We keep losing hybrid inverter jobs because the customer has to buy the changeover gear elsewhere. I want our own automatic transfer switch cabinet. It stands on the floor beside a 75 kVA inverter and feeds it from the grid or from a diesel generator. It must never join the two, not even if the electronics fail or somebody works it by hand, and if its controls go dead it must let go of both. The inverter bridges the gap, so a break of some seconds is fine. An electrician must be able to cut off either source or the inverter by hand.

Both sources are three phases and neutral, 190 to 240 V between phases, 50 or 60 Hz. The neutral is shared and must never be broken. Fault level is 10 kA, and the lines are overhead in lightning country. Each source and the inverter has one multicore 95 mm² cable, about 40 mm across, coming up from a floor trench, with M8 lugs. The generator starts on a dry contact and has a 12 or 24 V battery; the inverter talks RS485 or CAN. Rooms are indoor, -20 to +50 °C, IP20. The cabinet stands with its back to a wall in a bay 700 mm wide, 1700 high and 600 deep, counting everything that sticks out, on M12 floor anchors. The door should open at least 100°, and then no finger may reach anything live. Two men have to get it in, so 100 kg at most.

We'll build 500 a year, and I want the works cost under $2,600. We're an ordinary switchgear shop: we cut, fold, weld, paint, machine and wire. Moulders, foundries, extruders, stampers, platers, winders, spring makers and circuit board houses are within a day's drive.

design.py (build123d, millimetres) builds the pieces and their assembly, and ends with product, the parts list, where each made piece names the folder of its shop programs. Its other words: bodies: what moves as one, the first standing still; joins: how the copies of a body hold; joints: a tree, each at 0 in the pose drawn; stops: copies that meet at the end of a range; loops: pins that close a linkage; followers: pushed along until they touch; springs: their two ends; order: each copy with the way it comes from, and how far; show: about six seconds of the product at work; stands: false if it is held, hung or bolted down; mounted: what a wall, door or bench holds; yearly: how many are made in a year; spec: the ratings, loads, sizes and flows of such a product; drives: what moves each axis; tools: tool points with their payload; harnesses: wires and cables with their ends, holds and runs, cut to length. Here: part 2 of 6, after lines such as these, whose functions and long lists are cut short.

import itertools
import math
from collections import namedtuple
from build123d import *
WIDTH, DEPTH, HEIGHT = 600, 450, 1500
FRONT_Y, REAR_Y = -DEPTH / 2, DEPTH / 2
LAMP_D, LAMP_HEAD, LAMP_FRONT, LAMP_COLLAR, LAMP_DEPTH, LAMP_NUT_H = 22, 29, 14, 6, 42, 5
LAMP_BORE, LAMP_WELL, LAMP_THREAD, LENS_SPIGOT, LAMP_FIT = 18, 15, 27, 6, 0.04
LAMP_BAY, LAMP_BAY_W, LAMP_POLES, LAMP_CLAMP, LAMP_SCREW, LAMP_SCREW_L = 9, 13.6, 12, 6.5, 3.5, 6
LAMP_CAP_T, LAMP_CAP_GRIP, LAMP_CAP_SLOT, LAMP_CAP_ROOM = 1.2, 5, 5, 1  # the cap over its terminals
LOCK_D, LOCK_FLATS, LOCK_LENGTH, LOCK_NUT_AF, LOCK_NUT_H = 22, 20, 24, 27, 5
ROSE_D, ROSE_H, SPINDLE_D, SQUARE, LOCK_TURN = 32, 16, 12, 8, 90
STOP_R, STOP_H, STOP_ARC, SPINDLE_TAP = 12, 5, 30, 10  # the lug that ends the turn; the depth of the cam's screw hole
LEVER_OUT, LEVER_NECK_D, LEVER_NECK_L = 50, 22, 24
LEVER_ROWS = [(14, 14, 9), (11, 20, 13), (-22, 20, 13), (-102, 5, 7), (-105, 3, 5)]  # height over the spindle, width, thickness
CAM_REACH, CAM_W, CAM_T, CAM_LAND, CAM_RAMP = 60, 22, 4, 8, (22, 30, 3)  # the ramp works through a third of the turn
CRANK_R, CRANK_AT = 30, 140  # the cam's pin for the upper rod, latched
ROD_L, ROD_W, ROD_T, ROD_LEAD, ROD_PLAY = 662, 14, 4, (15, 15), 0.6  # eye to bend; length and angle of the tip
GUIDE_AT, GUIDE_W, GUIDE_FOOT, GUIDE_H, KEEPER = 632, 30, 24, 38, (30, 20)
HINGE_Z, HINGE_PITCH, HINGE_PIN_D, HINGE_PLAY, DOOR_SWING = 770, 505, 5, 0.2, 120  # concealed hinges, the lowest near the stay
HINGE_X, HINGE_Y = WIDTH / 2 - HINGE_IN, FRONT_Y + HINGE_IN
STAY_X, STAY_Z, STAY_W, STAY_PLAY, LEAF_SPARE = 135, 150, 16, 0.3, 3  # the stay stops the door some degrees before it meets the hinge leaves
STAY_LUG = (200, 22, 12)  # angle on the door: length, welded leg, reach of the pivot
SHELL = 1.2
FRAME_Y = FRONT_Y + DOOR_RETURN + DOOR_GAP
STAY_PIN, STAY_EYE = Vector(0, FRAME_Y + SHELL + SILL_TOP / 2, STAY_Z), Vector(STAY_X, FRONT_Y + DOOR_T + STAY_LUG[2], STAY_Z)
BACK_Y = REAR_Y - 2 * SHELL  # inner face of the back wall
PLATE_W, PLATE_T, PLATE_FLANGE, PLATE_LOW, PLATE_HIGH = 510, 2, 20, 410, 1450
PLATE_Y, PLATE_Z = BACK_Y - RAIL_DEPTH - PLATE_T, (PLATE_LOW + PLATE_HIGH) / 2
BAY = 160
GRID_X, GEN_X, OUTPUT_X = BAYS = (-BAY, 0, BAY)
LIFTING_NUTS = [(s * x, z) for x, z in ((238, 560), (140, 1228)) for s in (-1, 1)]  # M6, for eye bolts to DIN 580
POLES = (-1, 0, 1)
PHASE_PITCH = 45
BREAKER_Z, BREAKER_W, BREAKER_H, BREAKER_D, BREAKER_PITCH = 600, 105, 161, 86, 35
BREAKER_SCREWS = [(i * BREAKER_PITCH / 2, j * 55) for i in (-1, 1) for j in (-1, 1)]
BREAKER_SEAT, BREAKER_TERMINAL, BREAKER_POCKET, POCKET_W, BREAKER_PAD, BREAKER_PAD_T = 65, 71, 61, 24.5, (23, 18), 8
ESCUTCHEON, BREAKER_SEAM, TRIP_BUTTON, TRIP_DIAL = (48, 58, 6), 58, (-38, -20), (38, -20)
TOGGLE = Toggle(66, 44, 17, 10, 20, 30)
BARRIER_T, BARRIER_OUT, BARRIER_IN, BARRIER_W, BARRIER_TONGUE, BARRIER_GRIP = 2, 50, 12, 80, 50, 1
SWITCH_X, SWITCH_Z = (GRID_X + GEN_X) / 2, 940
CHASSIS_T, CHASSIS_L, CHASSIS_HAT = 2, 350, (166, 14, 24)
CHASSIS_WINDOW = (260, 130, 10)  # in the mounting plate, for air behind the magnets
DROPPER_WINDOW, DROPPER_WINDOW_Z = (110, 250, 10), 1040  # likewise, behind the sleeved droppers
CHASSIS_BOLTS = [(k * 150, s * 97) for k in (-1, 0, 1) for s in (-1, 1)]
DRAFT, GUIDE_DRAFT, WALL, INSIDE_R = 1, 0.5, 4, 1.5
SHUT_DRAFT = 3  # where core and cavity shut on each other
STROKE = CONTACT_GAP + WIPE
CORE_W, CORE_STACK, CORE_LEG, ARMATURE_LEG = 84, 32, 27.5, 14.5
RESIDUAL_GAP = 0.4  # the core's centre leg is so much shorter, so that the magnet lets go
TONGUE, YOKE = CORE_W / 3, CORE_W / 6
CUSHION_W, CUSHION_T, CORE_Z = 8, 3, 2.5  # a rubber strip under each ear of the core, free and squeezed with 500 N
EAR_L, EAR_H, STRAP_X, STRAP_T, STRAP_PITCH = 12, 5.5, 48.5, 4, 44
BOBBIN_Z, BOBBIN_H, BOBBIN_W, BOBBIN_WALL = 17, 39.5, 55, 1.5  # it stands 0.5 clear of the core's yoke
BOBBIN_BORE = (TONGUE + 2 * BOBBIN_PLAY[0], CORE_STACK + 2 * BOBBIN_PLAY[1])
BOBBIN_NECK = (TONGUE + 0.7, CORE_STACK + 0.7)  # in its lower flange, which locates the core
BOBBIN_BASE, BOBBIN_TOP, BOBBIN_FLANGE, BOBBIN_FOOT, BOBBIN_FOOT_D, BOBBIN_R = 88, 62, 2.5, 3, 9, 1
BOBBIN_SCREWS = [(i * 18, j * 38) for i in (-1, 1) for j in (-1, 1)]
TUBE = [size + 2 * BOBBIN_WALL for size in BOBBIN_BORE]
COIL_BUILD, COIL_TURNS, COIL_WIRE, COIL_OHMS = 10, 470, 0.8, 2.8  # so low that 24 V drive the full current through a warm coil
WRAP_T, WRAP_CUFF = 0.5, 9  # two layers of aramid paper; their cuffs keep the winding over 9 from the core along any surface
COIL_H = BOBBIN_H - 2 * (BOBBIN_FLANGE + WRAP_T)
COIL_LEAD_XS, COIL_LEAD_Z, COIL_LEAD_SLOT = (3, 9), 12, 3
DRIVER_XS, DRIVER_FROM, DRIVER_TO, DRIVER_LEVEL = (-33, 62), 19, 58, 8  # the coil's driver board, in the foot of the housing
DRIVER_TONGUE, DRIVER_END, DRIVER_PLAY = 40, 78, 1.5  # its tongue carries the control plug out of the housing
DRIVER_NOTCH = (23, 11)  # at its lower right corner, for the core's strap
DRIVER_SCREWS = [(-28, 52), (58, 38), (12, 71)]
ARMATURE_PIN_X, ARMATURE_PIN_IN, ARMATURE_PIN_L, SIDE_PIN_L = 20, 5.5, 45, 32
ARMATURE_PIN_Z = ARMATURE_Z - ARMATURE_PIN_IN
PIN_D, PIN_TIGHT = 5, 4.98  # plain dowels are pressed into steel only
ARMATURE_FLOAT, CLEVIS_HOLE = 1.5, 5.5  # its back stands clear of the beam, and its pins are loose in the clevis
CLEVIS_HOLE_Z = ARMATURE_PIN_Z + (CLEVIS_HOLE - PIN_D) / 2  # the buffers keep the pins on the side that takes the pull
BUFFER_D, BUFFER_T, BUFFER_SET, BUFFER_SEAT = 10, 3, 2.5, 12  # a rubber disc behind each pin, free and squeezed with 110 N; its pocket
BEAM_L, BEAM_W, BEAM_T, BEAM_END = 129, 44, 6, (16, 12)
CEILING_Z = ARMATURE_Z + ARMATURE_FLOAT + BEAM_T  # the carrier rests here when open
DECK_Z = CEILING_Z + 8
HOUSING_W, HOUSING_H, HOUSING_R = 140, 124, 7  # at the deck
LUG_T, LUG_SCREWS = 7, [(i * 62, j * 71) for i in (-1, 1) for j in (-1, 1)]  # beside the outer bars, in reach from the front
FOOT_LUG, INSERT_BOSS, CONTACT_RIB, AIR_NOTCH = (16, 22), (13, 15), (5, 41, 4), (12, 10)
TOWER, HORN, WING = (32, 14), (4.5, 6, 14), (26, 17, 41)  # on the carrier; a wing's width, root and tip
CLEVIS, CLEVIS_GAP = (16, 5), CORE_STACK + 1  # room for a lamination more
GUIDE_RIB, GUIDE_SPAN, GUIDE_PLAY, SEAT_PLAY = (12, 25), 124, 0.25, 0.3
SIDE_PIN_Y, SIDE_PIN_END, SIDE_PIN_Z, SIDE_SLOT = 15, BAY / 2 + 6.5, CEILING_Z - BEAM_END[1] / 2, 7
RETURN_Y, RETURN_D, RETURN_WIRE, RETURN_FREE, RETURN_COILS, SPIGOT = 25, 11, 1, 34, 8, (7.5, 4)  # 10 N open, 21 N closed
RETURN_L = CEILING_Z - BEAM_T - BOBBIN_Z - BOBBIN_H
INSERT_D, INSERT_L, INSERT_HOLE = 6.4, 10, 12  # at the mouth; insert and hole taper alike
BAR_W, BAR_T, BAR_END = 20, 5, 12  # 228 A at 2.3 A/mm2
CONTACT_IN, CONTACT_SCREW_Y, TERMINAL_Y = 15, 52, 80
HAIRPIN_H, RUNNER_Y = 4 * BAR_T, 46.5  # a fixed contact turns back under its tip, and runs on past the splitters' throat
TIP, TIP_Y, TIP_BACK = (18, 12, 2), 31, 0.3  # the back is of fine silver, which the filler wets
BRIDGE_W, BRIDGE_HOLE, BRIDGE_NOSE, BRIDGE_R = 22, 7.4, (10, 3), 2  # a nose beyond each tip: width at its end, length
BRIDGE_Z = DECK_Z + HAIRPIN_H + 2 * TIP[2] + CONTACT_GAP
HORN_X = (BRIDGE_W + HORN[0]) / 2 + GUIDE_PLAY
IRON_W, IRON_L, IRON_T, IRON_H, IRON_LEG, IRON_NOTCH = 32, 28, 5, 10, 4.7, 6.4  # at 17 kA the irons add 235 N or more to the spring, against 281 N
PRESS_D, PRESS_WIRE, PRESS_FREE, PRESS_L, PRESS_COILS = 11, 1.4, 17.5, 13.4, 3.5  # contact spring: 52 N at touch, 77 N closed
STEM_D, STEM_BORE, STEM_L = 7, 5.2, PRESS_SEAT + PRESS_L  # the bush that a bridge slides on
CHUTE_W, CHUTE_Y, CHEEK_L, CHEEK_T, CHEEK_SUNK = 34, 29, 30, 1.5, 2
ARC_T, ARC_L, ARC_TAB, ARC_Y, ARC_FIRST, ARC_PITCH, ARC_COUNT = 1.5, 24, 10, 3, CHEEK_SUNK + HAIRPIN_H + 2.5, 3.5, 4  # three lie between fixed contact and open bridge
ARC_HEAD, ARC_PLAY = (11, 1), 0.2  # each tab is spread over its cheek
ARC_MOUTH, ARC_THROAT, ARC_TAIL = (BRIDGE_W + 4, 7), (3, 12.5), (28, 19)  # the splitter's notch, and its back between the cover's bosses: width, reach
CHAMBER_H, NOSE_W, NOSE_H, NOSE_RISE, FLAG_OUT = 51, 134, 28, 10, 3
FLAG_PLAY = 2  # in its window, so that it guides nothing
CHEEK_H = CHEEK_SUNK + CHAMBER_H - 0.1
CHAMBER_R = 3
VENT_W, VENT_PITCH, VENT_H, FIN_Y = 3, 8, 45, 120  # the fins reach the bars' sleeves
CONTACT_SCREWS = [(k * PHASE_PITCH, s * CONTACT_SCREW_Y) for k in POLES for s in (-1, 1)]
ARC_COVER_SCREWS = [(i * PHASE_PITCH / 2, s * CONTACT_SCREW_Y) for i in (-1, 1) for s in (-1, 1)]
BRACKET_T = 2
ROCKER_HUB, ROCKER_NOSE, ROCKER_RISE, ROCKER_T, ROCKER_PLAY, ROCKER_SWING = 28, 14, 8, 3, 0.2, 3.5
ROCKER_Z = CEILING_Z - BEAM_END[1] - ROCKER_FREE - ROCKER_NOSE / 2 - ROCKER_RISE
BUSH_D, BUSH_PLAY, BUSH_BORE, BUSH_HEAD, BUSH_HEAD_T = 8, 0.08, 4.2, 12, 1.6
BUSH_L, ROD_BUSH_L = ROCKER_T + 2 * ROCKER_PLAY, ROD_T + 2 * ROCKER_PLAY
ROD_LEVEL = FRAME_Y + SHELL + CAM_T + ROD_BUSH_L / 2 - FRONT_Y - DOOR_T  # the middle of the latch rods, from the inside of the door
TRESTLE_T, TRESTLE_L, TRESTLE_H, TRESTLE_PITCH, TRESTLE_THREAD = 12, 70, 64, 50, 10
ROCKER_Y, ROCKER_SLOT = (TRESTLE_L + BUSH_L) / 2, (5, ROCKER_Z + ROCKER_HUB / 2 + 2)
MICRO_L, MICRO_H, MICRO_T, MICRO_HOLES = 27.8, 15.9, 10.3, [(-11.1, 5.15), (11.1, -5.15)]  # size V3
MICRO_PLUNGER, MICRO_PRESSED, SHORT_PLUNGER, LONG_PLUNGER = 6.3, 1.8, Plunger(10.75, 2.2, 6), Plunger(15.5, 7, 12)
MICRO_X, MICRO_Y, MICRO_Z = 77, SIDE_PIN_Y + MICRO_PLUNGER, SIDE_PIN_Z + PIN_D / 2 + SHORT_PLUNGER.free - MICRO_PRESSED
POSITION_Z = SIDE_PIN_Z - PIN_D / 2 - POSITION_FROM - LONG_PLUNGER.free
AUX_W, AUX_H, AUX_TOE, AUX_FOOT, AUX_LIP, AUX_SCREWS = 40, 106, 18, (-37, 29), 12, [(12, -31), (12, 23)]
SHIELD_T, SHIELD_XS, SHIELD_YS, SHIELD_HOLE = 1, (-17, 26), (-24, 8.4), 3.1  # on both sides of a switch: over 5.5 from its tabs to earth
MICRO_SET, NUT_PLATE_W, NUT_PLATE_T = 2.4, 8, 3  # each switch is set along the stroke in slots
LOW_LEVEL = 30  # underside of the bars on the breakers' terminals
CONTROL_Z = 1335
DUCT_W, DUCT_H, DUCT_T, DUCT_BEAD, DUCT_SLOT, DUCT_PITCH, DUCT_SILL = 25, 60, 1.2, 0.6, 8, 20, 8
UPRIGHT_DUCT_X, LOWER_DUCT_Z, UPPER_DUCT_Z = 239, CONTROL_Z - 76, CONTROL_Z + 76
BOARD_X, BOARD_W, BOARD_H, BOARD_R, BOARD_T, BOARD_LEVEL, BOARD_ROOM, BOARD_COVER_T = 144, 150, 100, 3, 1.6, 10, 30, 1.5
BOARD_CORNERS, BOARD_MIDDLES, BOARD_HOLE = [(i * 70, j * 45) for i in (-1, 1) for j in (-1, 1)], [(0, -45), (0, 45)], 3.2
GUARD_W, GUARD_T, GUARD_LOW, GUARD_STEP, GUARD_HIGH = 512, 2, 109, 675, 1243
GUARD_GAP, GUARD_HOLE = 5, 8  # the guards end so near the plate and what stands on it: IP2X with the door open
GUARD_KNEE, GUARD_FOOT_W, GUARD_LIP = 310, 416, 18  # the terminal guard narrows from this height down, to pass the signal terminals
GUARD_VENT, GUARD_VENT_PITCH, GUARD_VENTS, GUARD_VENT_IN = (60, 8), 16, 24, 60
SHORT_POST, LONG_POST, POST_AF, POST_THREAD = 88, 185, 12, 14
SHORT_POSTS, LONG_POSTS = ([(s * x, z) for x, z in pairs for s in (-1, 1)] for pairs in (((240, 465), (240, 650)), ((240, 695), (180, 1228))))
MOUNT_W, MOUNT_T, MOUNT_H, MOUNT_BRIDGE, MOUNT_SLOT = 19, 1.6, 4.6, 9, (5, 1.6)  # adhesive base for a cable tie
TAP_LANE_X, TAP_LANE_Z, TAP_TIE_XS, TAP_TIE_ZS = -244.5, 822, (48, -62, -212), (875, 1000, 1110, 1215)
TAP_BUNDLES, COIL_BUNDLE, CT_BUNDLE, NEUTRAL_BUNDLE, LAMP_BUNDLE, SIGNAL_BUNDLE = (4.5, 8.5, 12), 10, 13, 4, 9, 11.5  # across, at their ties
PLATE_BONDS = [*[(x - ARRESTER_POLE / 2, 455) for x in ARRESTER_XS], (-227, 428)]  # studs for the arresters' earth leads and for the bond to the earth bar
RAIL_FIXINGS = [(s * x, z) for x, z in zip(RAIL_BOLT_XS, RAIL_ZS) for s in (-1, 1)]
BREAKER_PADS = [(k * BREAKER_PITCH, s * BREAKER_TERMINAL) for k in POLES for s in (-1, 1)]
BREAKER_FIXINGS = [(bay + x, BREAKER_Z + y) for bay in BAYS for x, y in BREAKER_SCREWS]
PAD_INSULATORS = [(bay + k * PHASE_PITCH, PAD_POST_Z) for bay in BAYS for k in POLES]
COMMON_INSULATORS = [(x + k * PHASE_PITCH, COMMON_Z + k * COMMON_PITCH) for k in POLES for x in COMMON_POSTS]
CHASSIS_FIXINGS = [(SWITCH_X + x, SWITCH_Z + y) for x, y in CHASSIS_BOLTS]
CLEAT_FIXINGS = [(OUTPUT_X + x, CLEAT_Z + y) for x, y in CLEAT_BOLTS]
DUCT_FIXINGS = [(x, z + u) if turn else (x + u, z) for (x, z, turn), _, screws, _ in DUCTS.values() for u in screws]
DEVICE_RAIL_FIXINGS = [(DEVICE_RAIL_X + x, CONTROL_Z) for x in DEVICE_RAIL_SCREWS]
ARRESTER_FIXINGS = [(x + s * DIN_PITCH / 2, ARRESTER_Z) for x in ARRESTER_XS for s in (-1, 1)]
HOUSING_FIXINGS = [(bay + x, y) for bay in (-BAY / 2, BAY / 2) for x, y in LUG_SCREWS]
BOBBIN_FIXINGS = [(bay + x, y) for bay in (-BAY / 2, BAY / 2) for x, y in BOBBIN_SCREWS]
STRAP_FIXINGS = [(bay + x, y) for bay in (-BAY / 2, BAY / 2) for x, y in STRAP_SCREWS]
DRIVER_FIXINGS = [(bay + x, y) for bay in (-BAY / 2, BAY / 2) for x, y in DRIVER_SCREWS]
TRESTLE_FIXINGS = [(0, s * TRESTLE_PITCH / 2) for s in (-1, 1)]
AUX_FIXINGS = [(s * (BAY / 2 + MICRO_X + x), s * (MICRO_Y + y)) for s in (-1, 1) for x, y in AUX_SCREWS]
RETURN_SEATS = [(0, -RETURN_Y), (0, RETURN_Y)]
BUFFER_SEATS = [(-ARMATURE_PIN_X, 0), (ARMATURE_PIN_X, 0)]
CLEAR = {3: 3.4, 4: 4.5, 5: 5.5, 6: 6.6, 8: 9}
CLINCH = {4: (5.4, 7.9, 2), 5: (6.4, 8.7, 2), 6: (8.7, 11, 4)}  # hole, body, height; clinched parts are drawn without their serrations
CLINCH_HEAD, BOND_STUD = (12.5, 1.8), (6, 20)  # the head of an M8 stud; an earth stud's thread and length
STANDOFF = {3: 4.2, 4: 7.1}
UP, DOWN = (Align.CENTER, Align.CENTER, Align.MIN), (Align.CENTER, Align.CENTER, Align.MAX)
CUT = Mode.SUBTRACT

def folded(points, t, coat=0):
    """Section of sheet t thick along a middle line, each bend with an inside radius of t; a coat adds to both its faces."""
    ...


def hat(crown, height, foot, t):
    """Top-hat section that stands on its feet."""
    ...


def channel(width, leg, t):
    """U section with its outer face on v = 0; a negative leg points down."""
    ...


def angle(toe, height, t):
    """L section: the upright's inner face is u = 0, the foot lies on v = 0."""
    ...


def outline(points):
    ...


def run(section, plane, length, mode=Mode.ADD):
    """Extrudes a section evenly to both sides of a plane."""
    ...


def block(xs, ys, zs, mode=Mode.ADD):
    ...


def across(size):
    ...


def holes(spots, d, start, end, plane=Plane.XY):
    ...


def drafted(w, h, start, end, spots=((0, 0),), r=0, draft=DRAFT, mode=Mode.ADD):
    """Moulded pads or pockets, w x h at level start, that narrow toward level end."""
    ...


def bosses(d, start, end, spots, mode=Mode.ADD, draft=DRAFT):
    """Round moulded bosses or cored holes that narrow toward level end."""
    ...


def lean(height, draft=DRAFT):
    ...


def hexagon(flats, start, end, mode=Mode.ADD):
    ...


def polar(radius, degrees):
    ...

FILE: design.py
def make_stay_lug():
    """Origin: the pivot, on the toe's outer face; the welded leg stands at -x"""
    length, leg, reach = STAY_LUG
    with BuildPart() as lug:
        run(Pos(BRACKET_T - reach, 0) * angle(reach - BRACKET_T + STAY_W / 2, leg, BRACKET_T), Plane.XZ, length)
        holes([(0, 0)], CLINCH[4][0], 0, BRACKET_T)
    return lug.part


def make_door_stay():
    """A link from the door, whose slot runs on a bush on the sill and ends where the door is fully open"""
    hinge = Vector(HINGE_X, HINGE_Y)
    shut, opened = (((STAY_EYE - hinge).rotate(Axis.Z, turn) + hinge - STAY_PIN).length for turn in (0, DOOR_SWING))
    first, last = round(shut) - BUSH_D / 2, round(opened - (STAY_PLAY + BUSH_PLAY) / 2, 1)
    with BuildPart() as stay:
        with BuildSketch():
            SlotCenterPoint((last / 2, 0), (last, 0), STAY_W)
            Circle(BUSH_D / 2, mode=CUT)
            SlotCenterPoint(((first + last) / 2, 0), (last, 0), BUSH_D + STAY_PLAY, mode=CUT)
        extrude(amount=ROCKER_T)
    return stay.part


def stop_sector(radius, sweep):
    """The lug of the lock's spindle, or the quadrant that it runs in."""
    rim = Edge.make_three_point_arc(*[polar(radius, turn - STOP_ARC / 2) for turn in (0, sweep / 2, sweep)])
    return Face(Wire([rim, *[Edge.make_line((0, 0), rim @ end) for end in (0, 1)]]))


def make_lock_housing():
    with BuildPart() as housing:
        Cylinder(LOCK_D / 2, LOCK_LENGTH, align=DOWN)
        Box(LOCK_FLATS, LOCK_FLATS, LOCK_LENGTH, align=DOWN, mode=Mode.INTERSECT)
        Cylinder(ROSE_D / 2, ROSE_H, align=UP)
        fillet(housing.edges().group_by(Axis.Z)[-1], 1)
        holes([(0, 0)], SPINDLE_D + 0.1, -LOCK_LENGTH, ROSE_H)
        run(stop_sector(STOP_R + 1, LOCK_TURN + STOP_ARC), Plane.XY.offset(ROSE_H), 2 * (STOP_H + 1), CUT)
    return housing.part


def make_lock_lever():
    grip = FRAME_Y + SHELL - FRONT_Y
    with BuildPart() as lever:
        for height, w, t in LEVER_ROWS:
            with BuildSketch(Plane.XZ.offset(-height)):
                with Locations((0, LEVER_OUT - LEVER_ROWS[1][2] / 2)):
                    RectangleRounded(w, t, 0.3 * min(w, t))
        loft(ruled=True)
        with Locations((0, 0, ROSE_H)):
            Cone(ROSE_D / 2 - 1.5, LEVER_NECK_D / 2, LEVER_NECK_L, align=UP)
            Cylinder(SPINDLE_D / 2, ROSE_H + grip, align=DOWN)
        run(stop_sector(STOP_R, STOP_ARC), Plane.XY.offset(ROSE_H - STOP_H / 2), STOP_H)
        block(across(SQUARE), across(SQUARE), (-grip, 0.3 - grip - CAM_T))
        holes([(0, 0)], 6, -grip - CAM_T, SPINDLE_TAP - grip)
    return lever.part


def make_lock_nut():
    with BuildPart() as nut:
        hexagon(LOCK_NUT_AF, 0, LOCK_NUT_H)
        Hole(LOCK_D / 2)
    return nut.part


def make_latch_cam():
    """The middle tongue, and a crank for each rod."""
    length, width, drop = CAM_RAMP  # on a wing of the tongue, it draws the door onto its gasket
    foot = CAM_LAND - CAM_W / 2
    with BuildPart() as cam:
        with BuildSketch():
            with Locations((-CAM_REACH, -CAM_W / 2)):
                RectangleRounded(length, CAM_LAND + width, 4, align=Align.MIN)
            with Locations((CAM_W / 2, 0)):
                RectangleRounded(CAM_REACH + CAM_W / 2, CAM_W, 4, align=(Align.MAX, Align.CENTER))
            SlotCenterToCenter(2 * CRANK_R, ROD_W, rotation=CRANK_AT)
            Rectangle(SQUARE + 0.2, SQUARE + 0.2, mode=CUT)
            with PolarLocations(CRANK_R, 2, CRANK_AT):
                Circle(2, mode=CUT)  # tapped M4
        extrude(amount=-CAM_T)
        run(outline([(foot, 0), (foot + width, -drop), (foot + width, 0)]), Plane.YZ.offset(length / 2 - CAM_REACH), length, CUT)
    return cam.part


def make_latch_rod():
    """From its eye along +y; the bent tip rides onto the keeper and draws the door's corner in"""
    reach, rise = polar(*ROD_LEAD)
    with BuildPart() as rod:
        run(folded([(0, ROD_T / 2), (ROD_L, ROD_T / 2), (ROD_L + reach, ROD_T / 2 + rise)], ROD_T), Plane.YZ, ROD_W)
        Cylinder(ROD_W / 2, ROD_T, align=UP)
        holes([(0, 0)], BUSH_D, 0, ROD_T)
    return rod.part


def make_rod_guide():
    """Welded inside the door; the rod runs along x through its slot"""
    with BuildPart() as guide:
        run(Pos(BRACKET_T / 2, 0) * angle(GUIDE_FOOT, GUIDE_H, BRACKET_T), Plane.XZ, GUIDE_W)
        block(across(BRACKET_T), across(ROD_W + 2 * ROD_PLAY), [ROD_LEVEL + z for z in across(ROD_T + ROD_PLAY)], CUT)
    return guide.part


def make_rod_keeper():
    """Welded behind the frame, where a rod's tip bears"""
    with BuildPart() as keeper:
        with BuildSketch():
            RectangleRounded(*KEEPER, 2)
        extrude(amount=CAM_T)
    return keeper.part


def make_lamp_body():
    with BuildPart() as body:
        Cylinder(LAMP_HEAD / 2, LAMP_COLLAR, align=UP)
        Cylinder(LAMP_D / 2, LAMP_DEPTH, align=DOWN)
        with Locations(*[(x, 0, -LAMP_DEPTH) for x in across(LAMP_D + 2)]):  # a bay for each terminal, with a wall between
            Box(LAMP_D, LAMP_BAY_W, LAMP_BAY, align=UP, mode=CUT)
        holes([(0, 0)], LAMP_BORE, -LAMP_WELL, LAMP_COLLAR)
        holes([(x, 0) for x in across(LAMP_POLES)], LAMP_SCREW - LAMP_FIT, -LAMP_DEPTH, LAMP_BAY + LAMP_SCREW_L + 1 - LAMP_DEPTH)
    return body.part


def make_lamp_lens():
    with BuildPart() as lens:
        with Locations((0, 0, LAMP_COLLAR)):
            Cylinder(LAMP_HEAD / 2, LAMP_FRONT - LAMP_COLLAR, align=UP)
        fillet(lens.edges().group_by(Axis.Z)[-1], 2.5)
        with Locations((0, 0, LAMP_COLLAR)):
            Cylinder((LAMP_BORE + LAMP_FIT) / 2, LENS_SPIGOT, align=DOWN)
    return lens.part


def make_lamp_nut():
    with BuildPart() as nut:
        with BuildSketch():
            Circle(LAMP_HEAD / 2)
            Circle(LAMP_D / 2, mode=CUT)
            with PolarLocations(LAMP_HEAD / 2 + 0.5, 12):  # finger grips
                Circle(1.5, mode=CUT)
        extrude(amount=LAMP_NUT_H)
    return nut.part


def make_lamp_cap():
    """Pushed over the wired terminals"""
    with BuildPart() as cap:
        with Locations((0, 0, -LAMP_DEPTH - LAMP_CAP_ROOM - LAMP_CAP_T)):
            Cylinder(LAMP_D / 2 + LAMP_CAP_T, LAMP_CAP_T + LAMP_CAP_ROOM + LAMP_BAY + LAMP_CAP_GRIP, align=UP)
        holes([(0, 0)], LAMP_D - LAMP_FIT, -LAMP_DEPTH - LAMP_CAP_ROOM, 0)
        block(across(LAMP_HEAD), across(LAMP_CAP_SLOT), (LAMP_BAY - LAMP_DEPTH - LAMP_CAP_SLOT, 0), CUT)
    return cap.part


def make_lamp_terminals():
    with BuildPart() as screws:
        with Locations(*[(x, 0, LAMP_BAY - LAMP_DEPTH) for x in across(LAMP_POLES)]):
            Cylinder(LAMP_SCREW / 2, LAMP_SCREW_L, align=UP)
            Box(LAMP_CLAMP, 12, 1, align=DOWN)
            Cylinder(LAMP_CLAMP / 2, 4, align=DOWN)
    return screws.part


# ================================================================ Mounting plate, breakers, guard


def make_mounting_plate():
    """Origin: the middle of its face; the side flanges point back."""
    pattern = {
        CLEAR[8] + 1: RAIL_FIXINGS,
        CLEAR[6]: SHORT_POSTS + LONG_POSTS,
        CLEAR[8]: PAD_INSULATORS + COMMON_INSULATORS,
        CLINCH[5][0]: BREAKER_FIXINGS,
        CLINCH[6][0]: CHASSIS_FIXINGS + CLEAT_FIXINGS + LIFTING_NUTS,
        STANDOFF[3]: [(BOARD_X + x, CONTROL_Z + y) for x, y in BOARD_CORNERS + BOARD_MIDDLES],
        BOND_STUD[0]: PLATE_BONDS,
        CLINCH[4][0]: DUCT_FIXINGS + DEVICE_RAIL_FIXINGS + ARRESTER_FIXINGS,
    }
    with BuildPart() as plate:
        run(channel(PLATE_W, -PLATE_FLANGE, PLATE_T), Plane.XZ, PLATE_HIGH - PLATE_LOW)
        for d, spots in pattern.items():
            holes([(x, z - PLATE_Z) for x, z in spots], d, -PLATE_T, 0)
        with BuildSketch():
            with Locations((SWITCH_X, SWITCH_Z - PLATE_Z)):
                RectangleRounded(*CHASSIS_WINDOW)
            with Locations((BAYS[-1], DROPPER_WINDOW_Z - PLATE_Z)):
                RectangleRounded(*DROPPER_WINDOW)
        extrude(amount=-PLATE_T, mode=CUT)
    return plate.part


def toggle_slot(toggle):
    """The room that a toggle swings in; its ends are the stops. Origin: the hub."""
    with BuildPart() as slot:
        with BuildSketch(Plane.YZ):
            Circle(toggle.hub / 2 + 0.1)
            with PolarLocations(0, 7, 90 - toggle.swing / 2, toggle.swing, endpoint=True):
                Rectangle(toggle.length, toggle.thick, align=(Align.MIN, Align.CENTER))
        extrude(amount=toggle.width / 2 + 0.2, both=True)
    return slot.part


def toggle_lever(toggle):
    with BuildPart() as lever:
        Box(toggle.width, toggle.thick, toggle.length, align=UP)
        fillet(lever.edges().group_by(Axis.Z)[-1], toggle.thick / 5)
        Cylinder(toggle.hub / 2, toggle.width, rotation=(0, 90, 0))
    return lever.part


def make_breaker_case():
    with BuildPart() as case:
        Box(BREAKER_W, BREAKER_H, BREAKER_D, align=UP)
        chamfer(case.edges().group_by(Axis.Z)[-1], 1.5)
        drafted(*ESCUTCHEON[:2], BREAKER_D, BREAKER_D + ESCUTCHEON[2], r=3)
        for x, y in BREAKER_PADS:
            block([x + u for u in across(POCKET_W)], (math.copysign(BREAKER_POCKET, y), math.copysign(BREAKER_H, y)), (LOW_LEVEL - BREAKER_PAD_T, BREAKER_D), CUT)
        for s in (-1, 1):  # the seam of base and cover
            block((s * BREAKER_W / 2, s * (BREAKER_W / 2 - 0.8)), across(BREAKER_H), (BREAKER_SEAM, BREAKER_SEAM + 0.8), CUT)
        holes([TRIP_BUTTON, TRIP_DIAL], 11, BREAKER_D - 3, BREAKER_D)
        bosses(8, BREAKER_D - 3, BREAKER_D - 0.5, [TRIP_BUTTON, TRIP_DIAL])
        with Locations((*TRIP_DIAL, BREAKER_D)):
            Box(1, 6, 4, mode=CUT)
        holes(BREAKER_PADS, CLEAR[8], 12, LOW_LEVEL)
        holes(BREAKER_SCREWS, 5.4, 0, BREAKER_SEAT)
        holes(BREAKER_SCREWS, 9.5, BREAKER_SEAT, BREAKER_D)
        with Locations((0, 0, BREAKER_D / 2)), GridLocations(BREAKER_PITCH, BREAKER_H, 2, 2):  # slots for the phase barriers
            Box(BARRIER_T, 2 * BARRIER_IN, BARRIER_TONGUE, mode=CUT)
        with Locations((0, 0, TOGGLE.level)):
            add(toggle_slot(TOGGLE), mode=CUT)
    return case.part


def make_breaker_pads():
    with BuildPart() as pads:
        with BuildSketch(Plane.XY.offset(LOW_LEVEL)):
            with Locations(*BREAKER_PADS):
                Rectangle(*BREAKER_PAD)
                Circle(4, mode=CUT)
        extrude(amount=-BREAKER_PAD_T)
    return pads.part


def make_phase_barrier():
    with BuildPart() as barrier:
        with BuildSketch(Plane.YZ) as blank:
            Rectangle(BARRIER_OUT, BARRIER_W, align=(Align.MIN, Align.CENTER))
            fillet(blank.vertices().group_by(Axis.X)[-1], 6)
            Rectangle(BARRIER_IN, BARRIER_TONGUE + BARRIER_GRIP, align=(Align.MAX, Align.CENTER))
            chamfer(blank.vertices().group_by(Axis.X)[0], 1.5)
        extrude(amount=BARRIER_T / 2, both=True)
    return barrier.part


def guard_vents(y):
    """A row of slots through a guard's face, too narrow for a finger."""
    with BuildSketch(mode=Mode.PRIVATE) as slots:
        with Locations((0, y)), GridLocations(GUARD_VENT_PITCH, 0, GUARD_VENTS, 1):
            SlotOverall(*GUARD_VENT, rotation=90)
    extrude(slots.sketch, amount=-GUARD_T, mode=CUT)


def make_bar_guard():
    """A clear hood over the contactors and the bars, closed down to the plate. Origin: the middle of its face."""
    length, middle, face, zone = GUARD_HIGH - GUARD_STEP, (GUARD_STEP + GUARD_HIGH) / 2, LONG_POST + GUARD_T, 2 * GUARD_T
    end, half, side = (length - GUARD_T) / 2, GUARD_T / 2, GUARD_W / 2
    with BuildPart() as guard:
        run(channel(GUARD_W, GUARD_GAP - face, GUARD_T), Plane.XZ, length - 2 * zone)
        run(folded([(-end, SHORT_POST - face), (-end, -half), (end, -half), (end, GUARD_GAP - face)], GUARD_T), Plane.YZ, GUARD_W - 2 * zone)
        top, chassis = (end - half, end + half), [SWITCH_Z - middle + y for y in across(CHASSIS_HAT[0] + 2 * GUARD_GAP)]
        for xs, ys, level in (((UPRIGHT_DUCT_X - DUCT_W / 2 - GUARD_GAP, side), top, DUCT_H),  # notches for the duct, the taps' wires and the chassis
                              ((-side, TAP_LANE_X + MOUNT_W / 2), top, MOUNT_H + TAP_BUNDLES[2]), ((-side, GUARD_T - side), chassis, CHASSIS_HAT[1])):
            block(xs, ys, (-face, level + GUARD_GAP - face), CUT)
        holes([(x, z - middle) for x, z in LONG_POSTS], GUARD_HOLE, -GUARD_T, 0)
        guard_vents(length / 2 - GUARD_VENT_IN)
    return guard.part


def guard_wall(start, end, depth):
    """A wall folded down from an edge of a guard's face, which lies to the left of the edge."""
    way, t = end - start, GUARD_T
    section = folded([(-t, -t / 2), (1.5 * t, -t / 2), (1.5 * t, -depth)], t)
    run(section, Plane((start + end) / 2, (way.Y, -way.X, 0), -way), way.length)


def make_terminal_guard():
    """Over the breakers and the cables, down to the gland plate, with a window for each toggle; it comes off alone. Origin: the middle of its face."""
    middle, face, zone = (GUARD_LOW + GUARD_STEP) / 2, SHORT_POST + GUARD_T, 2 * GUARD_T
    half = [(GUARD_FOOT_W / 2 - zone, GUARD_LOW + zone), (GUARD_W / 2 - zone, GUARD_KNEE), (GUARD_W / 2 - zone, GUARD_STEP)]
    corners = [Vector(-x, z - middle) for x, z in half[::-1]] + [Vector(x, z - middle) for x, z in half]
    reliefs = [(end - start).normalized() * GUARD_T / 2 for start, end in zip(corners, corners[1:])]
    folds = [(start + relief, end - relief) for start, end, relief in zip(corners, corners[1:], reliefs)]
    with BuildPart() as guard:
        run(outline([point for fold in folds for point in fold]), Plane.XY.offset(-GUARD_T / 2), GUARD_T)
        for start, end in folds:  # below the plate, its sides reach the back wall
            guard_wall(start, end, GUARD_LIP if start.Y == end.Y else face + BACK_Y - PLATE_Y - GUARD_GAP)
        block(across(GUARD_W), (PLATE_LOW - GUARD_GAP - middle, GUARD_STEP), (GUARD_GAP - face, -DEPTH), CUT)
        with BuildSketch():
            with Locations(*[(x, BREAKER_Z - middle) for x in BAYS]):
                RectangleRounded(ESCUTCHEON[0] + 3, ESCUTCHEON[1] + 3, 4)
        extrude(amount=-GUARD_T, mode=CUT)
        holes([(x, z - middle) for x, z in SHORT_POSTS], GUARD_HOLE, -GUARD_T, 0)
        guard_vents(GUARD_LOW + GUARD_VENT_IN - middle)
    return guard.part


def guard_post(length):
    with BuildPart() as post:
        hexagon(POST_AF, 0, length)
        for end, way in ((0, 1), (length, -1)):  # tapped M6
            holes([(0, 0)], 6, end, end + way * POST_THREAD)
            holes([(0, 0)], 5, end, end + way * (POST_THREAD + 4))
    return post.part


def make_short_post():
    return guard_post(SHORT_POST)


def make_long_post():
    return guard_post(LONG_POST)


# ================================================================ Transfer switch


def make_switch_chassis():
    """Carries both contactors and their interlocks."""
    pattern = {CLINCH[5][0]: HOUSING_FIXINGS, STANDOFF[4]: BOBBIN_FIXINGS + STRAP_FIXINGS, STANDOFF[3]: DRIVER_FIXINGS,
               CLINCH[4][0]: AUX_FIXINGS, CLEAR[4]: TRESTLE_FIXINGS, CLEAR[6] + 0.4: CHASSIS_BOLTS}
    with BuildPart() as chassis:
        run(hat(*CHASSIS_HAT, CHASSIS_T), Plane.YZ, CHASSIS_L)
        for d, spots in pattern.items():
            holes(spots, d, 0, CHASSIS_HAT[1])
    return chassis.part


def make_core_cushion():
    with BuildPart() as cushion:
        with BuildSketch():
            RectangleRounded(CUSHION_W, CORE_STACK, 2)
        extrude(amount=CUSHION_T)
    return cushion.part


def e_stack(leg):
    """E laminations, back on z = 0, stacked along y."""
    with BuildPart() as stack:
        with BuildSketch(Plane.XZ):
            Rectangle(CORE_W, YOKE + leg, align=(Align.CENTER, Align.MIN))
            with Locations(*[(x, YOKE) for x in across(TONGUE + YOKE)]):
                Rectangle(YOKE, leg, align=(Align.CENTER, Align.MIN), mode=CUT)
        extrude(amount=CORE_STACK / 2, both=True)
    return stack.part


def make_magnet_core():
    with BuildPart() as core:
        add(e_stack(CORE_LEG))
        Box(CORE_W + 2 * EAR_L, CORE_STACK, EAR_H, align=UP)  # the ears that it is held by
        block(across(TONGUE), across(CORE_STACK), (YOKE + CORE_LEG - RESIDUAL_GAP, YOKE + CORE_LEG), CUT)
    return core.part

def make_core_strap():
    """Screwed onto two standoffs, it presses an ear of the core onto its cushion and takes the magnet's pull."""
    with BuildPart() as strap:
        with BuildSketch():
            SlotCenterToCenter(STRAP_PITCH, EAR_L, rotation=90)
        extrude(amount=STRAP_T)
        holes([(0, y) for y in across(STRAP_PITCH)], CLEAR[4], 0, STRAP_T)
    return strap.part


def make_armature():
    with BuildPart() as armature:
        add(e_stack(ARMATURE_LEG))
        holes([(x, ARMATURE_PIN_IN) for x in across(2 * ARMATURE_PIN_X)], PIN_TIGHT, *across(CORE_STACK), Plane.XZ)
    return armature.part


def make_armature_buffer():
    """Between the armature and the carrier: it takes up the play of the pins, and the blow at each end of the stroke."""
    with BuildPart() as buffer:
        Cylinder(BUFFER_D / 2, BUFFER_T, align=UP)
    return buffer.part


def winding_room():
    """One half of the room between the bobbin's flanges, drafted along x."""
    half_w, half_h, reach = TUBE[0] / 2, TUBE[1] / 2, 2 * BOBBIN_W
    low, high, flare = BOBBIN_FLANGE, BOBBIN_H - BOBBIN_FLANGE, lean(reach, GUIDE_DRAFT)
    with BuildPart() as room:
        run(outline([(0, low), (reach, low - flare), (reach, high + flare), (0, high)]), Plane.XZ, BOBBIN_BASE + 2)
        with BuildSketch() as barrel:
            narrow = half_h - lean(half_w, GUIDE_DRAFT)
            Polygon((0, -half_h), (half_w, -narrow), (half_w, narrow), (0, half_h), align=None)
            fillet(barrel.vertices().group_by(Axis.X)[-1], BOBBIN_WALL)
        extrude(amount=BOBBIN_H, mode=CUT)
        fillet([edge for edge in room.edges().filter_by(Axis.Z, reverse=True) if abs(edge.center().Y) <= half_h and edge.center().X < BOBBIN_W], BOBBIN_R)
    return room.part


def make_bobbin():
    """It stands on four standoffs; its upper flange seats the return springs."""
    with BuildPart() as bobbin:
        drafted(BOBBIN_W, BOBBIN_BASE, 0, BOBBIN_FLANGE, r=BOBBIN_WALL, draft=GUIDE_DRAFT)
        drafted(BOBBIN_W, BOBBIN_TOP, 0, BOBBIN_H, r=BOBBIN_WALL, draft=GUIDE_DRAFT)
        for turn in (0, 180):
            add(winding_room(), rotation=(0, 0, turn), mode=CUT)
        flare = lean(BOBBIN_H, GUIDE_DRAFT)
        drafted(*[size + 2 * flare for size in BOBBIN_BORE], BOBBIN_H, BOBBIN_FLANGE, r=BOBBIN_R + flare, draft=GUIDE_DRAFT, mode=CUT)
        drafted(*BOBBIN_NECK, BOBBIN_FLANGE, 0, r=BOBBIN_R / 2, draft=GUIDE_DRAFT, mode=CUT)
        bosses(BOBBIN_FOOT_D, 0, -BOBBIN_FOOT, BOBBIN_SCREWS)
        bosses(SPIGOT[0], BOBBIN_H, BOBBIN_H + SPIGOT[1], RETURN_SEATS)
        holes(RETURN_SEATS, SPIGOT[0] - 3, BOBBIN_H, BOBBIN_H + SPIGOT[1])
        roots = [edge for edge in bobbin.edges().filter_by(GeomType.CIRCLE) if edge.is_closed and round(edge.arc_center.Z, 1) in (0, BOBBIN_H)]
        fillet(roots, (RETURN_D - SPIGOT[0]) / 2 - RETURN_WIRE)
        holes(BOBBIN_SCREWS, CLEAR[4], -BOBBIN_FOOT, BOBBIN_FLANGE)
    return bobbin.part


def winding_layers(inner, outer):
    """Section of what lies on the bobbin's barrel between two builds."""
    with BuildSketch(mode=Mode.PRIVATE) as ring:
        for build, mode in ((outer, Mode.ADD), (inner, CUT)):
            RectangleRounded(*[size + 2 * build for size in TUBE], BOBBIN_WALL + build, mode=mode)
    return ring.sketch


def make_coil():
    with BuildPart() as coil:
        extrude(winding_layers(0, COIL_BUILD), amount=COIL_H)
    return coil.part


def make_coil_wrap():
    """Insulates the winding from the earthed core: its cuffs lie between the winding and both flanges. Origin: the coil's."""
    with BuildPart() as wrap:
        run(winding_layers(COIL_BUILD - WRAP_CUFF, COIL_BUILD + WRAP_T), Plane.XY.offset(COIL_H / 2), COIL_H + 2 * WRAP_T)
        add(make_coil(), mode=CUT)
        with BuildSketch(Plane.XZ):
            SlotCenterPoint((sum(COIL_LEAD_XS) / 2, COIL_LEAD_Z), (COIL_LEAD_XS[1], COIL_LEAD_Z), COIL_LEAD_SLOT)
        extrude(amount=-BOBBIN_TOP, mode=CUT)
    return wrap.part


def make_coil_driver():
    """Chops the 24 V: 6.6 A for a fifth of a second to pull the magnet in, then 1.3 A to hold it; a 55 V clamp lets it go."""
    left, right = DRIVER_XS
    with BuildPart() as board:
        with BuildSketch() as blank:
            with Locations((0, DRIVER_FROM)):
                Rectangle(DRIVER_TONGUE, DRIVER_END - DRIVER_FROM, align=(Align.CENTER, Align.MIN))
            with Locations((right, DRIVER_FROM)):
                Rectangle(right - left, DRIVER_TO - DRIVER_FROM, align=(Align.MAX, Align.MIN))
                Rectangle(*DRIVER_NOTCH, align=(Align.MAX, Align.MIN), mode=CUT)
            fillet(blank.vertices(), DRIVER_PLAY)
        extrude(amount=BOARD_T)
        holes(DRIVER_SCREWS, BOARD_HOLE, 0, BOARD_T)
        holes(BOBBIN_SCREWS, 8.5, 0, BOARD_T)  # round the bobbin's standoffs
    return board.part


def carrier_moulding():
    """A beam with a tower for each bridge. Origin: the face that rests under the deck."""
    towers, top = [(k * PHASE_PITCH, 0) for k in POLES], BRIDGE_Z - IRON_T - CEILING_Z
    wing_w, root, tip = WING
    with BuildPart() as carrier:
        drafted(BEAM_L, BEAM_W, 0, -BEAM_END[1], draft=GUIDE_DRAFT)
        drafted(BEAM_L - 2 * BEAM_END[0], 2 * BEAM_W, -BEAM_END[1], -BEAM_T, mode=CUT)
        drafted(wing_w, tip - root, 0, -BEAM_END[1], [(0, y) for y in across(root + tip)], r=2)  # wings, over the return springs and the rockers
        bosses(RETURN_D + 2, -BEAM_END[1], -BEAM_T, RETURN_SEATS, CUT)
        bosses(SPIGOT[0], -BEAM_T, -BEAM_T - SPIGOT[1], RETURN_SEATS)
        bosses(BUFFER_SEAT, -BEAM_T, BUFFER_SET - ARMATURE_FLOAT - BEAM_T, BUFFER_SEATS, CUT)
        clevises = [(x, y) for x in across(2 * ARMATURE_PIN_X) for y in across(CLEVIS_GAP + CLEVIS[1])]
        drafted(*CLEVIS, -BEAM_T, ARMATURE_PIN_Z - CEILING_Z - CLEVIS[0] / 2, clevises, draft=GUIDE_DRAFT)
        drafted(*TOWER, 0, top, towers, draft=GUIDE_DRAFT)
        horn_w, horn_x = HORN[0] - 0.2, HORN_X - 0.1
        drafted(horn_w, HORN[1], top, top + HORN[2], [(x + s * horn_x, 0) for x, _ in towers for s in (-1, 1) if (x, s) != (0, 1)], draft=GUIDE_DRAFT)
        drafted(horn_w, HORN[1], top, DECK_Z + CHAMBER_H + WALL + NOSE_RISE + FLAG_OUT - CEILING_Z, [(horn_x, 0)], draft=GUIDE_DRAFT)  # position flag
        bosses(INSERT_D, top, top - INSERT_HOLE, towers, CUT, GUIDE_DRAFT)
    return carrier.part


def make_carrier():
    with BuildPart() as carrier:
        add(carrier_moulding())
        holes([(x, CLEVIS_HOLE_Z - CEILING_Z) for x in across(2 * ARMATURE_PIN_X)], CLEVIS_HOLE, *across(BEAM_W), Plane.XZ)
        for s in (-1, 1):
            holes([(s * SIDE_PIN_Y, SIDE_PIN_Z - CEILING_Z)], PIN_D, s * (SIDE_PIN_END - SIDE_PIN_L), s * BEAM_L, Plane.YZ)
    return carrier.part


def housing_slots():
    """The rooms of the slots that rise from the housing's foot: for the carrier's pin, the rockers, the coil's air and the driver's tongue."""
    sides = [(SIDE_SLOT, CEILING_Z - 2, [(s * HOUSING_W / 2, s * SIDE_PIN_Y) for s in (-1, 1)]),
             (*ROCKER_SLOT, [(x, y) for x in across(HOUSING_W) for y in across(2 * ROCKER_Y)])]
    ends = [(*AIR_NOTCH, -HOUSING_H / 2), (DRIVER_TONGUE + 2 * DRIVER_PLAY, DRIVER_LEVEL + BOARD_T + DRIVER_PLAY, HOUSING_H / 2)]
    with BuildPart() as slots:
        for width, height, spots in sides:
            drafted(5 * WALL, width + 2 * lean(height, SHUT_DRAFT), 0, height, spots, draft=SHUT_DRAFT)
        for width, height, y in ends:
            drafted(width + 2 * lean(height, SHUT_DRAFT), 3 * WALL, 0, height, [(0, y)], draft=SHUT_DRAFT)
    return slots.part


def make_contactor_housing():
    """A hood over the magnet, whose roof is the contact deck."""
    w, h = HOUSING_W + 2 * lean(DECK_Z), HOUSING_H + 2 * lean(DECK_Z)
    xs, seats = [k * PHASE_PITCH for k in POLES], CONTACT_SCREWS + ARC_COVER_SCREWS
    with BuildPart() as housing:
        drafted(w, h, 0, DECK_Z, r=HOUSING_R + lean(DECK_Z))
        drafted(*FOOT_LUG, 0, LUG_T, [(x, y - math.copysign(WALL, y)) for x, y in LUG_SCREWS], r=3)
        drafted(w - 2 * WALL, h - 2 * WALL, 0, CEILING_Z, r=HOUSING_R + lean(DECK_Z) - WALL, mode=CUT)
        holes(LUG_SCREWS, CLEAR[5], 0, LUG_T)
        guides = [(x, y) for x in across(GUIDE_SPAN) for y in across(BEAM_W + WALL + 2 * GUIDE_PLAY)]
        drafted(GUIDE_RIB[0], WALL, CEILING_Z, CEILING_Z - GUIDE_RIB[1], guides, draft=GUIDE_DRAFT)
        drafted(*INSERT_BOSS, CEILING_Z, DECK_Z - INSERT_HOLE - 3, [(x, y + math.copysign(1, y)) for x, y in seats], r=2)
        bosses(INSERT_D, DECK_Z, DECK_Z - INSERT_HOLE, seats, CUT, GUIDE_DRAFT)
        drafted(TOWER[0] + 2 * GUIDE_PLAY, TOWER[1] + 2 * GUIDE_PLAY, CEILING_Z, DECK_Z, [(x, 0) for x in xs], draft=GUIDE_DRAFT, mode=CUT)
        ribs = [(x + u, y) for x in xs for u in across(BAR_W + CONTACT_RIB[0] + SEAT_PLAY) for y in across(2 * CONTACT_IN + CONTACT_RIB[1])]
        cheeks = [(x + u, y) for x in xs for u in across(CHUTE_W + CHEEK_T) for y in across(2 * CHUTE_Y)]
        drafted(*CONTACT_RIB[:2], DECK_Z, DECK_Z + CONTACT_RIB[2], ribs)  # they take the torque of the terminal nuts
        drafted(CHEEK_T + SEAT_PLAY, CHEEK_L + SEAT_PLAY, DECK_Z, DECK_Z - CHEEK_SUNK, cheeks, mode=CUT)
        add(housing_slots(), mode=CUT)
    return housing.part


def vented_block(w, h, height, r):
    """A block whose sides have the usual draft, and whose ends lean so far that core and cavity can shut in their vents."""
    with BuildPart() as body:
        for size, draft, plane, mode in ((w, DRAFT, Plane.XZ, Mode.ADD), (h, SHUT_DRAFT, Plane.YZ, Mode.INTERSECT)):
            foot, head = size / 2, size / 2 - lean(height, draft)
            run(outline([(-foot, 0), (foot, 0), (head, height), (-head, height)]), plane, w + h, mode)
        fillet(body.edges().group_by(Axis.Z)[1], r)
    return body.part


def creases(builder, height):
    """The upright edges, longer than height, at which two faces meet in a corner."""
    normals = {}
    for face in builder.faces():
        for edge in face.edges():
            normals.setdefault(edge, []).append(face.normal_at(edge @ 0.5))
    return [edge for edge, (first, *_, last) in normals.items() if edge.bounding_box().size.Z > height and first.get_angle(last) > 45]


def arc_chamber(x):
    """The room of the pole at x, between the bosses of the cover's screws; its corners are rounded."""
    with BuildPart() as room:
        with Locations((x, 0)):
            add(vented_block(PHASE_PITCH - WALL, HOUSING_H - 2 * WALL, CHAMBER_H, CHAMBER_R))
        drafted(*INSERT_BOSS, CHAMBER_H, 0, [(u, y + math.copysign(1, y)) for u, y in ARC_COVER_SCREWS], r=2, mode=CUT)
        fillet(creases(room, WALL) + room.faces().sort_by(Axis.Z)[-1].edges(), INSIDE_R)
    return room.part


def make_arc_cover():
    """Three chambers, vented along the bars, with fins between the terminals. Origin: the deck."""
    chambers, top = [(k * PHASE_PITCH, 0) for k in POLES], CHAMBER_H + WALL
    ends = [(x, y) for x, _ in chambers for y in across(HOUSING_H - WALL)]
    with BuildPart() as cover:
        add(vented_block(HOUSING_W, HOUSING_H, top, HOUSING_R))
        drafted(NOSE_W, NOSE_H, top, top + NOSE_RISE, r=3)
        fillet(cover.faces().filter_by(Plane.XY).sort_by(Axis.Z)[-2].inner_wires()[0].edges(), INSIDE_R)
        drafted(WALL, 2 * FIN_Y, 0, CHAMBER_H, [(x, 0) for x in across(PHASE_PITCH)])
        fillet([edge for edge in creases(cover, WALL) if abs(edge.center().Y) < HOUSING_H / 2], WALL / 2)  # the fins' roots
        for x, _ in chambers:
            add(arc_chamber(x), mode=CUT)
        drafted(TOWER[0] + 3, NOSE_H - 2 * WALL, CHAMBER_H, CHAMBER_H + NOSE_RISE, chambers, r=2, mode=CUT)
        fillet(cover.faces().filter_by(Plane.XY).group_by(Axis.Z)[-2].edges(), INSIDE_R)
        bosses(CLEAR[5] + 2 * lean(top, GUIDE_DRAFT), 0, top, ARC_COVER_SCREWS, CUT, GUIDE_DRAFT)
        drafted(BAR_W + 0.8, 3 * WALL, 0, BAR_T + SEAT_PLAY, ends, mode=CUT)
        drafted(VENT_W, 3 * WALL, 0, VENT_H, [(x + k * VENT_PITCH, y) for x, y in ends for k in (-1, 0, 1)], draft=GUIDE_DRAFT, mode=CUT)
        drafted(HORN[0] + 2 * FLAG_PLAY, HORN[1] + 2 * FLAG_PLAY, CHAMBER_H, top + NOSE_RISE, [(HORN_X, 0)], mode=CUT)  # window of the flag
    return cover.part


def make_fixed_contact():
    """A hairpin: its upper leg and the bridge form a loop, whose field drives the arc off the tip and along the runner into the splitters. Origin: its screw."""
    fold, runner, end = (y - CONTACT_SCREW_Y for y in (CONTACT_IN + HAIRPIN_H / 2, RUNNER_Y, TERMINAL_Y + BAR_END))
    with BuildPart() as contact:
        with BuildSketch(Plane.YZ):
            with Locations((fold, HAIRPIN_H / 2)):
                Circle(HAIRPIN_H / 2)
                Circle(HAIRPIN_H / 2 - BAR_T, mode=CUT)
                Rectangle(HAIRPIN_H, HAIRPIN_H, align=(Align.MIN, Align.CENTER), mode=CUT)
            for stop, level in ((end, 0), (runner, HAIRPIN_H - BAR_T)):
                with Locations((fold, level)):
                    Rectangle(stop - fold, BAR_T, align=Align.MIN)
        extrude(amount=BAR_W / 2, both=True)
        holes([(0, 0)], CLEAR[5], 0, BAR_T)
        holes([(0, TERMINAL_Y - CONTACT_SCREW_Y)], 8, 0, BAR_T)
    return contact.part


def make_contact_bridge():
    """Its noses lead the arcs off the tips into the splitters' notches."""
    shoulder, (nose_w, nose_l) = TIP_Y + TIP[1] / 2, BRIDGE_NOSE
    end = [(BRIDGE_W / 2, shoulder), (nose_w / 2, shoulder + nose_l), (-nose_w / 2, shoulder + nose_l), (-BRIDGE_W / 2, shoulder)]
    with BuildPart() as bridge:
        with BuildSketch() as blank:
            Polygon(*end, *[(-x, -y) for x, y in end], align=None)
            fillet(blank.vertices(), BRIDGE_R)
            Circle(BRIDGE_HOLE / 2, mode=CUT)
        extrude(amount=BAR_T)
    return bridge.part


def iron(height, hole):
    """Notched for the carrier's horns."""
    with BuildPart() as piece:
        with BuildSketch():
            Rectangle(IRON_W, IRON_L)
            Circle(hole / 2, mode=CUT)
            with GridLocations(IRON_W, 0, 2, 1):
                SlotCenterToCenter(IRON_W - BRIDGE_W, IRON_NOTCH, mode=CUT)
        extrude(amount=height)
    return piece.part


def make_bridge_anchor():
    """Screwed onto a tower, under the bridge."""
    return iron(IRON_T, CLEAR[5])


def make_bridge_yoke():
    """Astride a bridge: a fault current draws it toward the anchor, which keeps the tips from blowing apart."""
    with BuildPart() as yoke:
        add(iron(IRON_H, BRIDGE_HOLE))
        block(across(BRIDGE_W + SEAT_PLAY), across(IRON_L), (0, IRON_LEG), CUT)
    return yoke.part


def make_contact_tip():
    with BuildPart() as tip:
        with BuildSketch():
            RectangleRounded(*TIP[:2], 1.5)
        extrude(amount=TIP[2])
        chamfer(tip.edges().group_by(Axis.Z)[-1], 0.4)
    return tip.part


def arc_plate(head_w, head_h):
    """A steel splitter whose notch draws the arc off the bridge's end."""
    notch = [(width / 2, reach) for width, reach in ((ARC_MOUTH[0], -ARC_L / 2), ARC_MOUTH, ARC_THROAT)]
    with BuildPart() as plate:
        with BuildSketch():
            RectangleRounded(CHUTE_W, ARC_L, 1)
            RectangleRounded(*ARC_TAIL, 1, align=(Align.CENTER, Align.MIN))
            Rectangle(CHUTE_W + 2 * CHEEK_T, ARC_TAB)
            with GridLocations(CHUTE_W + 2 * CHEEK_T + head_h, 0, 2, 1):
                Rectangle(head_h, head_w)
            Polygon(*notch, *[(-x, y) for x, y in notch[::-1]], align=None, mode=CUT)
        extrude(amount=ARC_T)
    return plate.part


def make_arc_plate():
    return arc_plate(*ARC_HEAD)


def make_chute_cheek():
    with BuildPart() as cheek:
        with BuildSketch(Plane.YZ):
            RectangleRounded(CHEEK_L, CHEEK_H, 0.8, align=(Align.CENTER, Align.MIN))
            with Locations(*[(ARC_Y, ARC_FIRST + k * ARC_PITCH + ARC_T / 2) for k in range(ARC_COUNT)]):
                Rectangle(ARC_TAB + ARC_PLAY, ARC_T + ARC_PLAY, mode=CUT)
        extrude(amount=CHEEK_T / 2, both=True)
    return cheek.part


def tube(outside, bore, length):
    with BuildPart() as ring:
        Cylinder(outside / 2, length, align=UP)
        Hole(bore / 2)
    return ring.part


def make_return_spring():
    return tube(RETURN_D, RETURN_D - 2 * RETURN_WIRE, RETURN_L)  # a coil at its fitted length


def make_contact_spring():
    return tube(PRESS_D, PRESS_D - 2 * PRESS_WIRE, PRESS_L)  # a coil at its fitted length


def make_rocker_bracket():
    """A block between the contactors, screwed on from behind, with a rocker on each end."""
    with BuildPart() as bracket:
        Box(TRESTLE_T, TRESTLE_L, TRESTLE_H, align=UP)
        for d, depth in ((4, TRESTLE_THREAD), (3.3, TRESTLE_THREAD + 3)):  # tapped M4
            holes(TRESTLE_FIXINGS, d, 0, depth)
            for s in (-1, 1):
                holes([(0, ROCKER_Z)], d, s * TRESTLE_L / 2, s * (TRESTLE_L / 2 - depth), Plane.XZ)
    return bracket.part


def make_rocker():
    """A seesaw under a wing of each carrier: only one of them can go home. The pair stops a carrier on its magnet's line of pull, so it does not cock."""
    hub, nose = ROCKER_HUB / 2, ROCKER_NOSE / 2
    with BuildPart() as rocker:
        with BuildSketch() as blank:
            Polygon((0, -hub), (BAY / 2, -nose), (BAY / 2, nose), (0, hub), (-BAY / 2, nose), (-BAY / 2, -nose), align=None)
            fillet(blank.vertices().group_by(Axis.X)[1], BAY / 2)
            with Locations(*[(x, ROCKER_RISE / 2) for x in across(BAY)]):
                SlotCenterToCenter(ROCKER_RISE, ROCKER_NOSE, rotation=90)
            Circle(BUSH_D / 2, mode=CUT)
        extrude(amount=ROCKER_T)
    return rocker.part


def pivot_bush(length, d=BUSH_D - BUSH_PLAY, bore=BUSH_BORE):
    with BuildPart() as bush:
        Cylinder(d / 2, length, align=UP)
        with Locations((0, 0, length)):
            Cylinder(BUSH_HEAD / 2, BUSH_HEAD_T, align=UP)
        Hole(bore / 2)
    return bush.part


def make_rocker_bush():
    return pivot_bush(BUSH_L)


def make_rod_bush():
    return pivot_bush(ROD_BUSH_L)


def make_bridge_bush():
    """Clamps the anchor, guides bridge and yoke, and seats the contact spring under its head."""
    return pivot_bush(STEM_L, STEM_D, STEM_BORE)


def make_microswitch_bracket():
    """Two switches lie on its face x = 0; the carrier's outer pin runs in its slot, between them."""
    with BuildPart() as bracket:
        run(angle(AUX_TOE, AUX_H, BRACKET_T), Plane.XZ, AUX_W)
        run(angle(AUX_TOE, AUX_LIP, BRACKET_T), Plane.XZ.offset(-sum(AUX_FOOT) / 2), AUX_FOOT[1] - AUX_FOOT[0])
        holes(AUX_SCREWS, CLEAR[4], 0, BRACKET_T)
        with BuildSketch(Plane.YZ):
            with Locations((-MICRO_PLUNGER, SIDE_PIN_Z - STROKE / 2)):
                SlotCenterToCenter(STROKE, SIDE_SLOT, rotation=90)
            with Locations(*[(-u, z) for u, v in MICRO_HOLES for z in (MICRO_Z - v, POSITION_Z + v)]):
                SlotCenterToCenter(MICRO_SET, CLEAR[3], rotation=90)
        extrude(amount=-BRACKET_T, mode=CUT)
    return bracket.part


def make_microswitch_shield():
    with BuildPart() as shield:
        block(SHIELD_XS, SHIELD_YS, (0, SHIELD_T))
        fillet(shield.edges().filter_by(Axis.Z), 2)
        holes(MICRO_HOLES, SHIELD_HOLE, 0, SHIELD_T)
    return shield.part
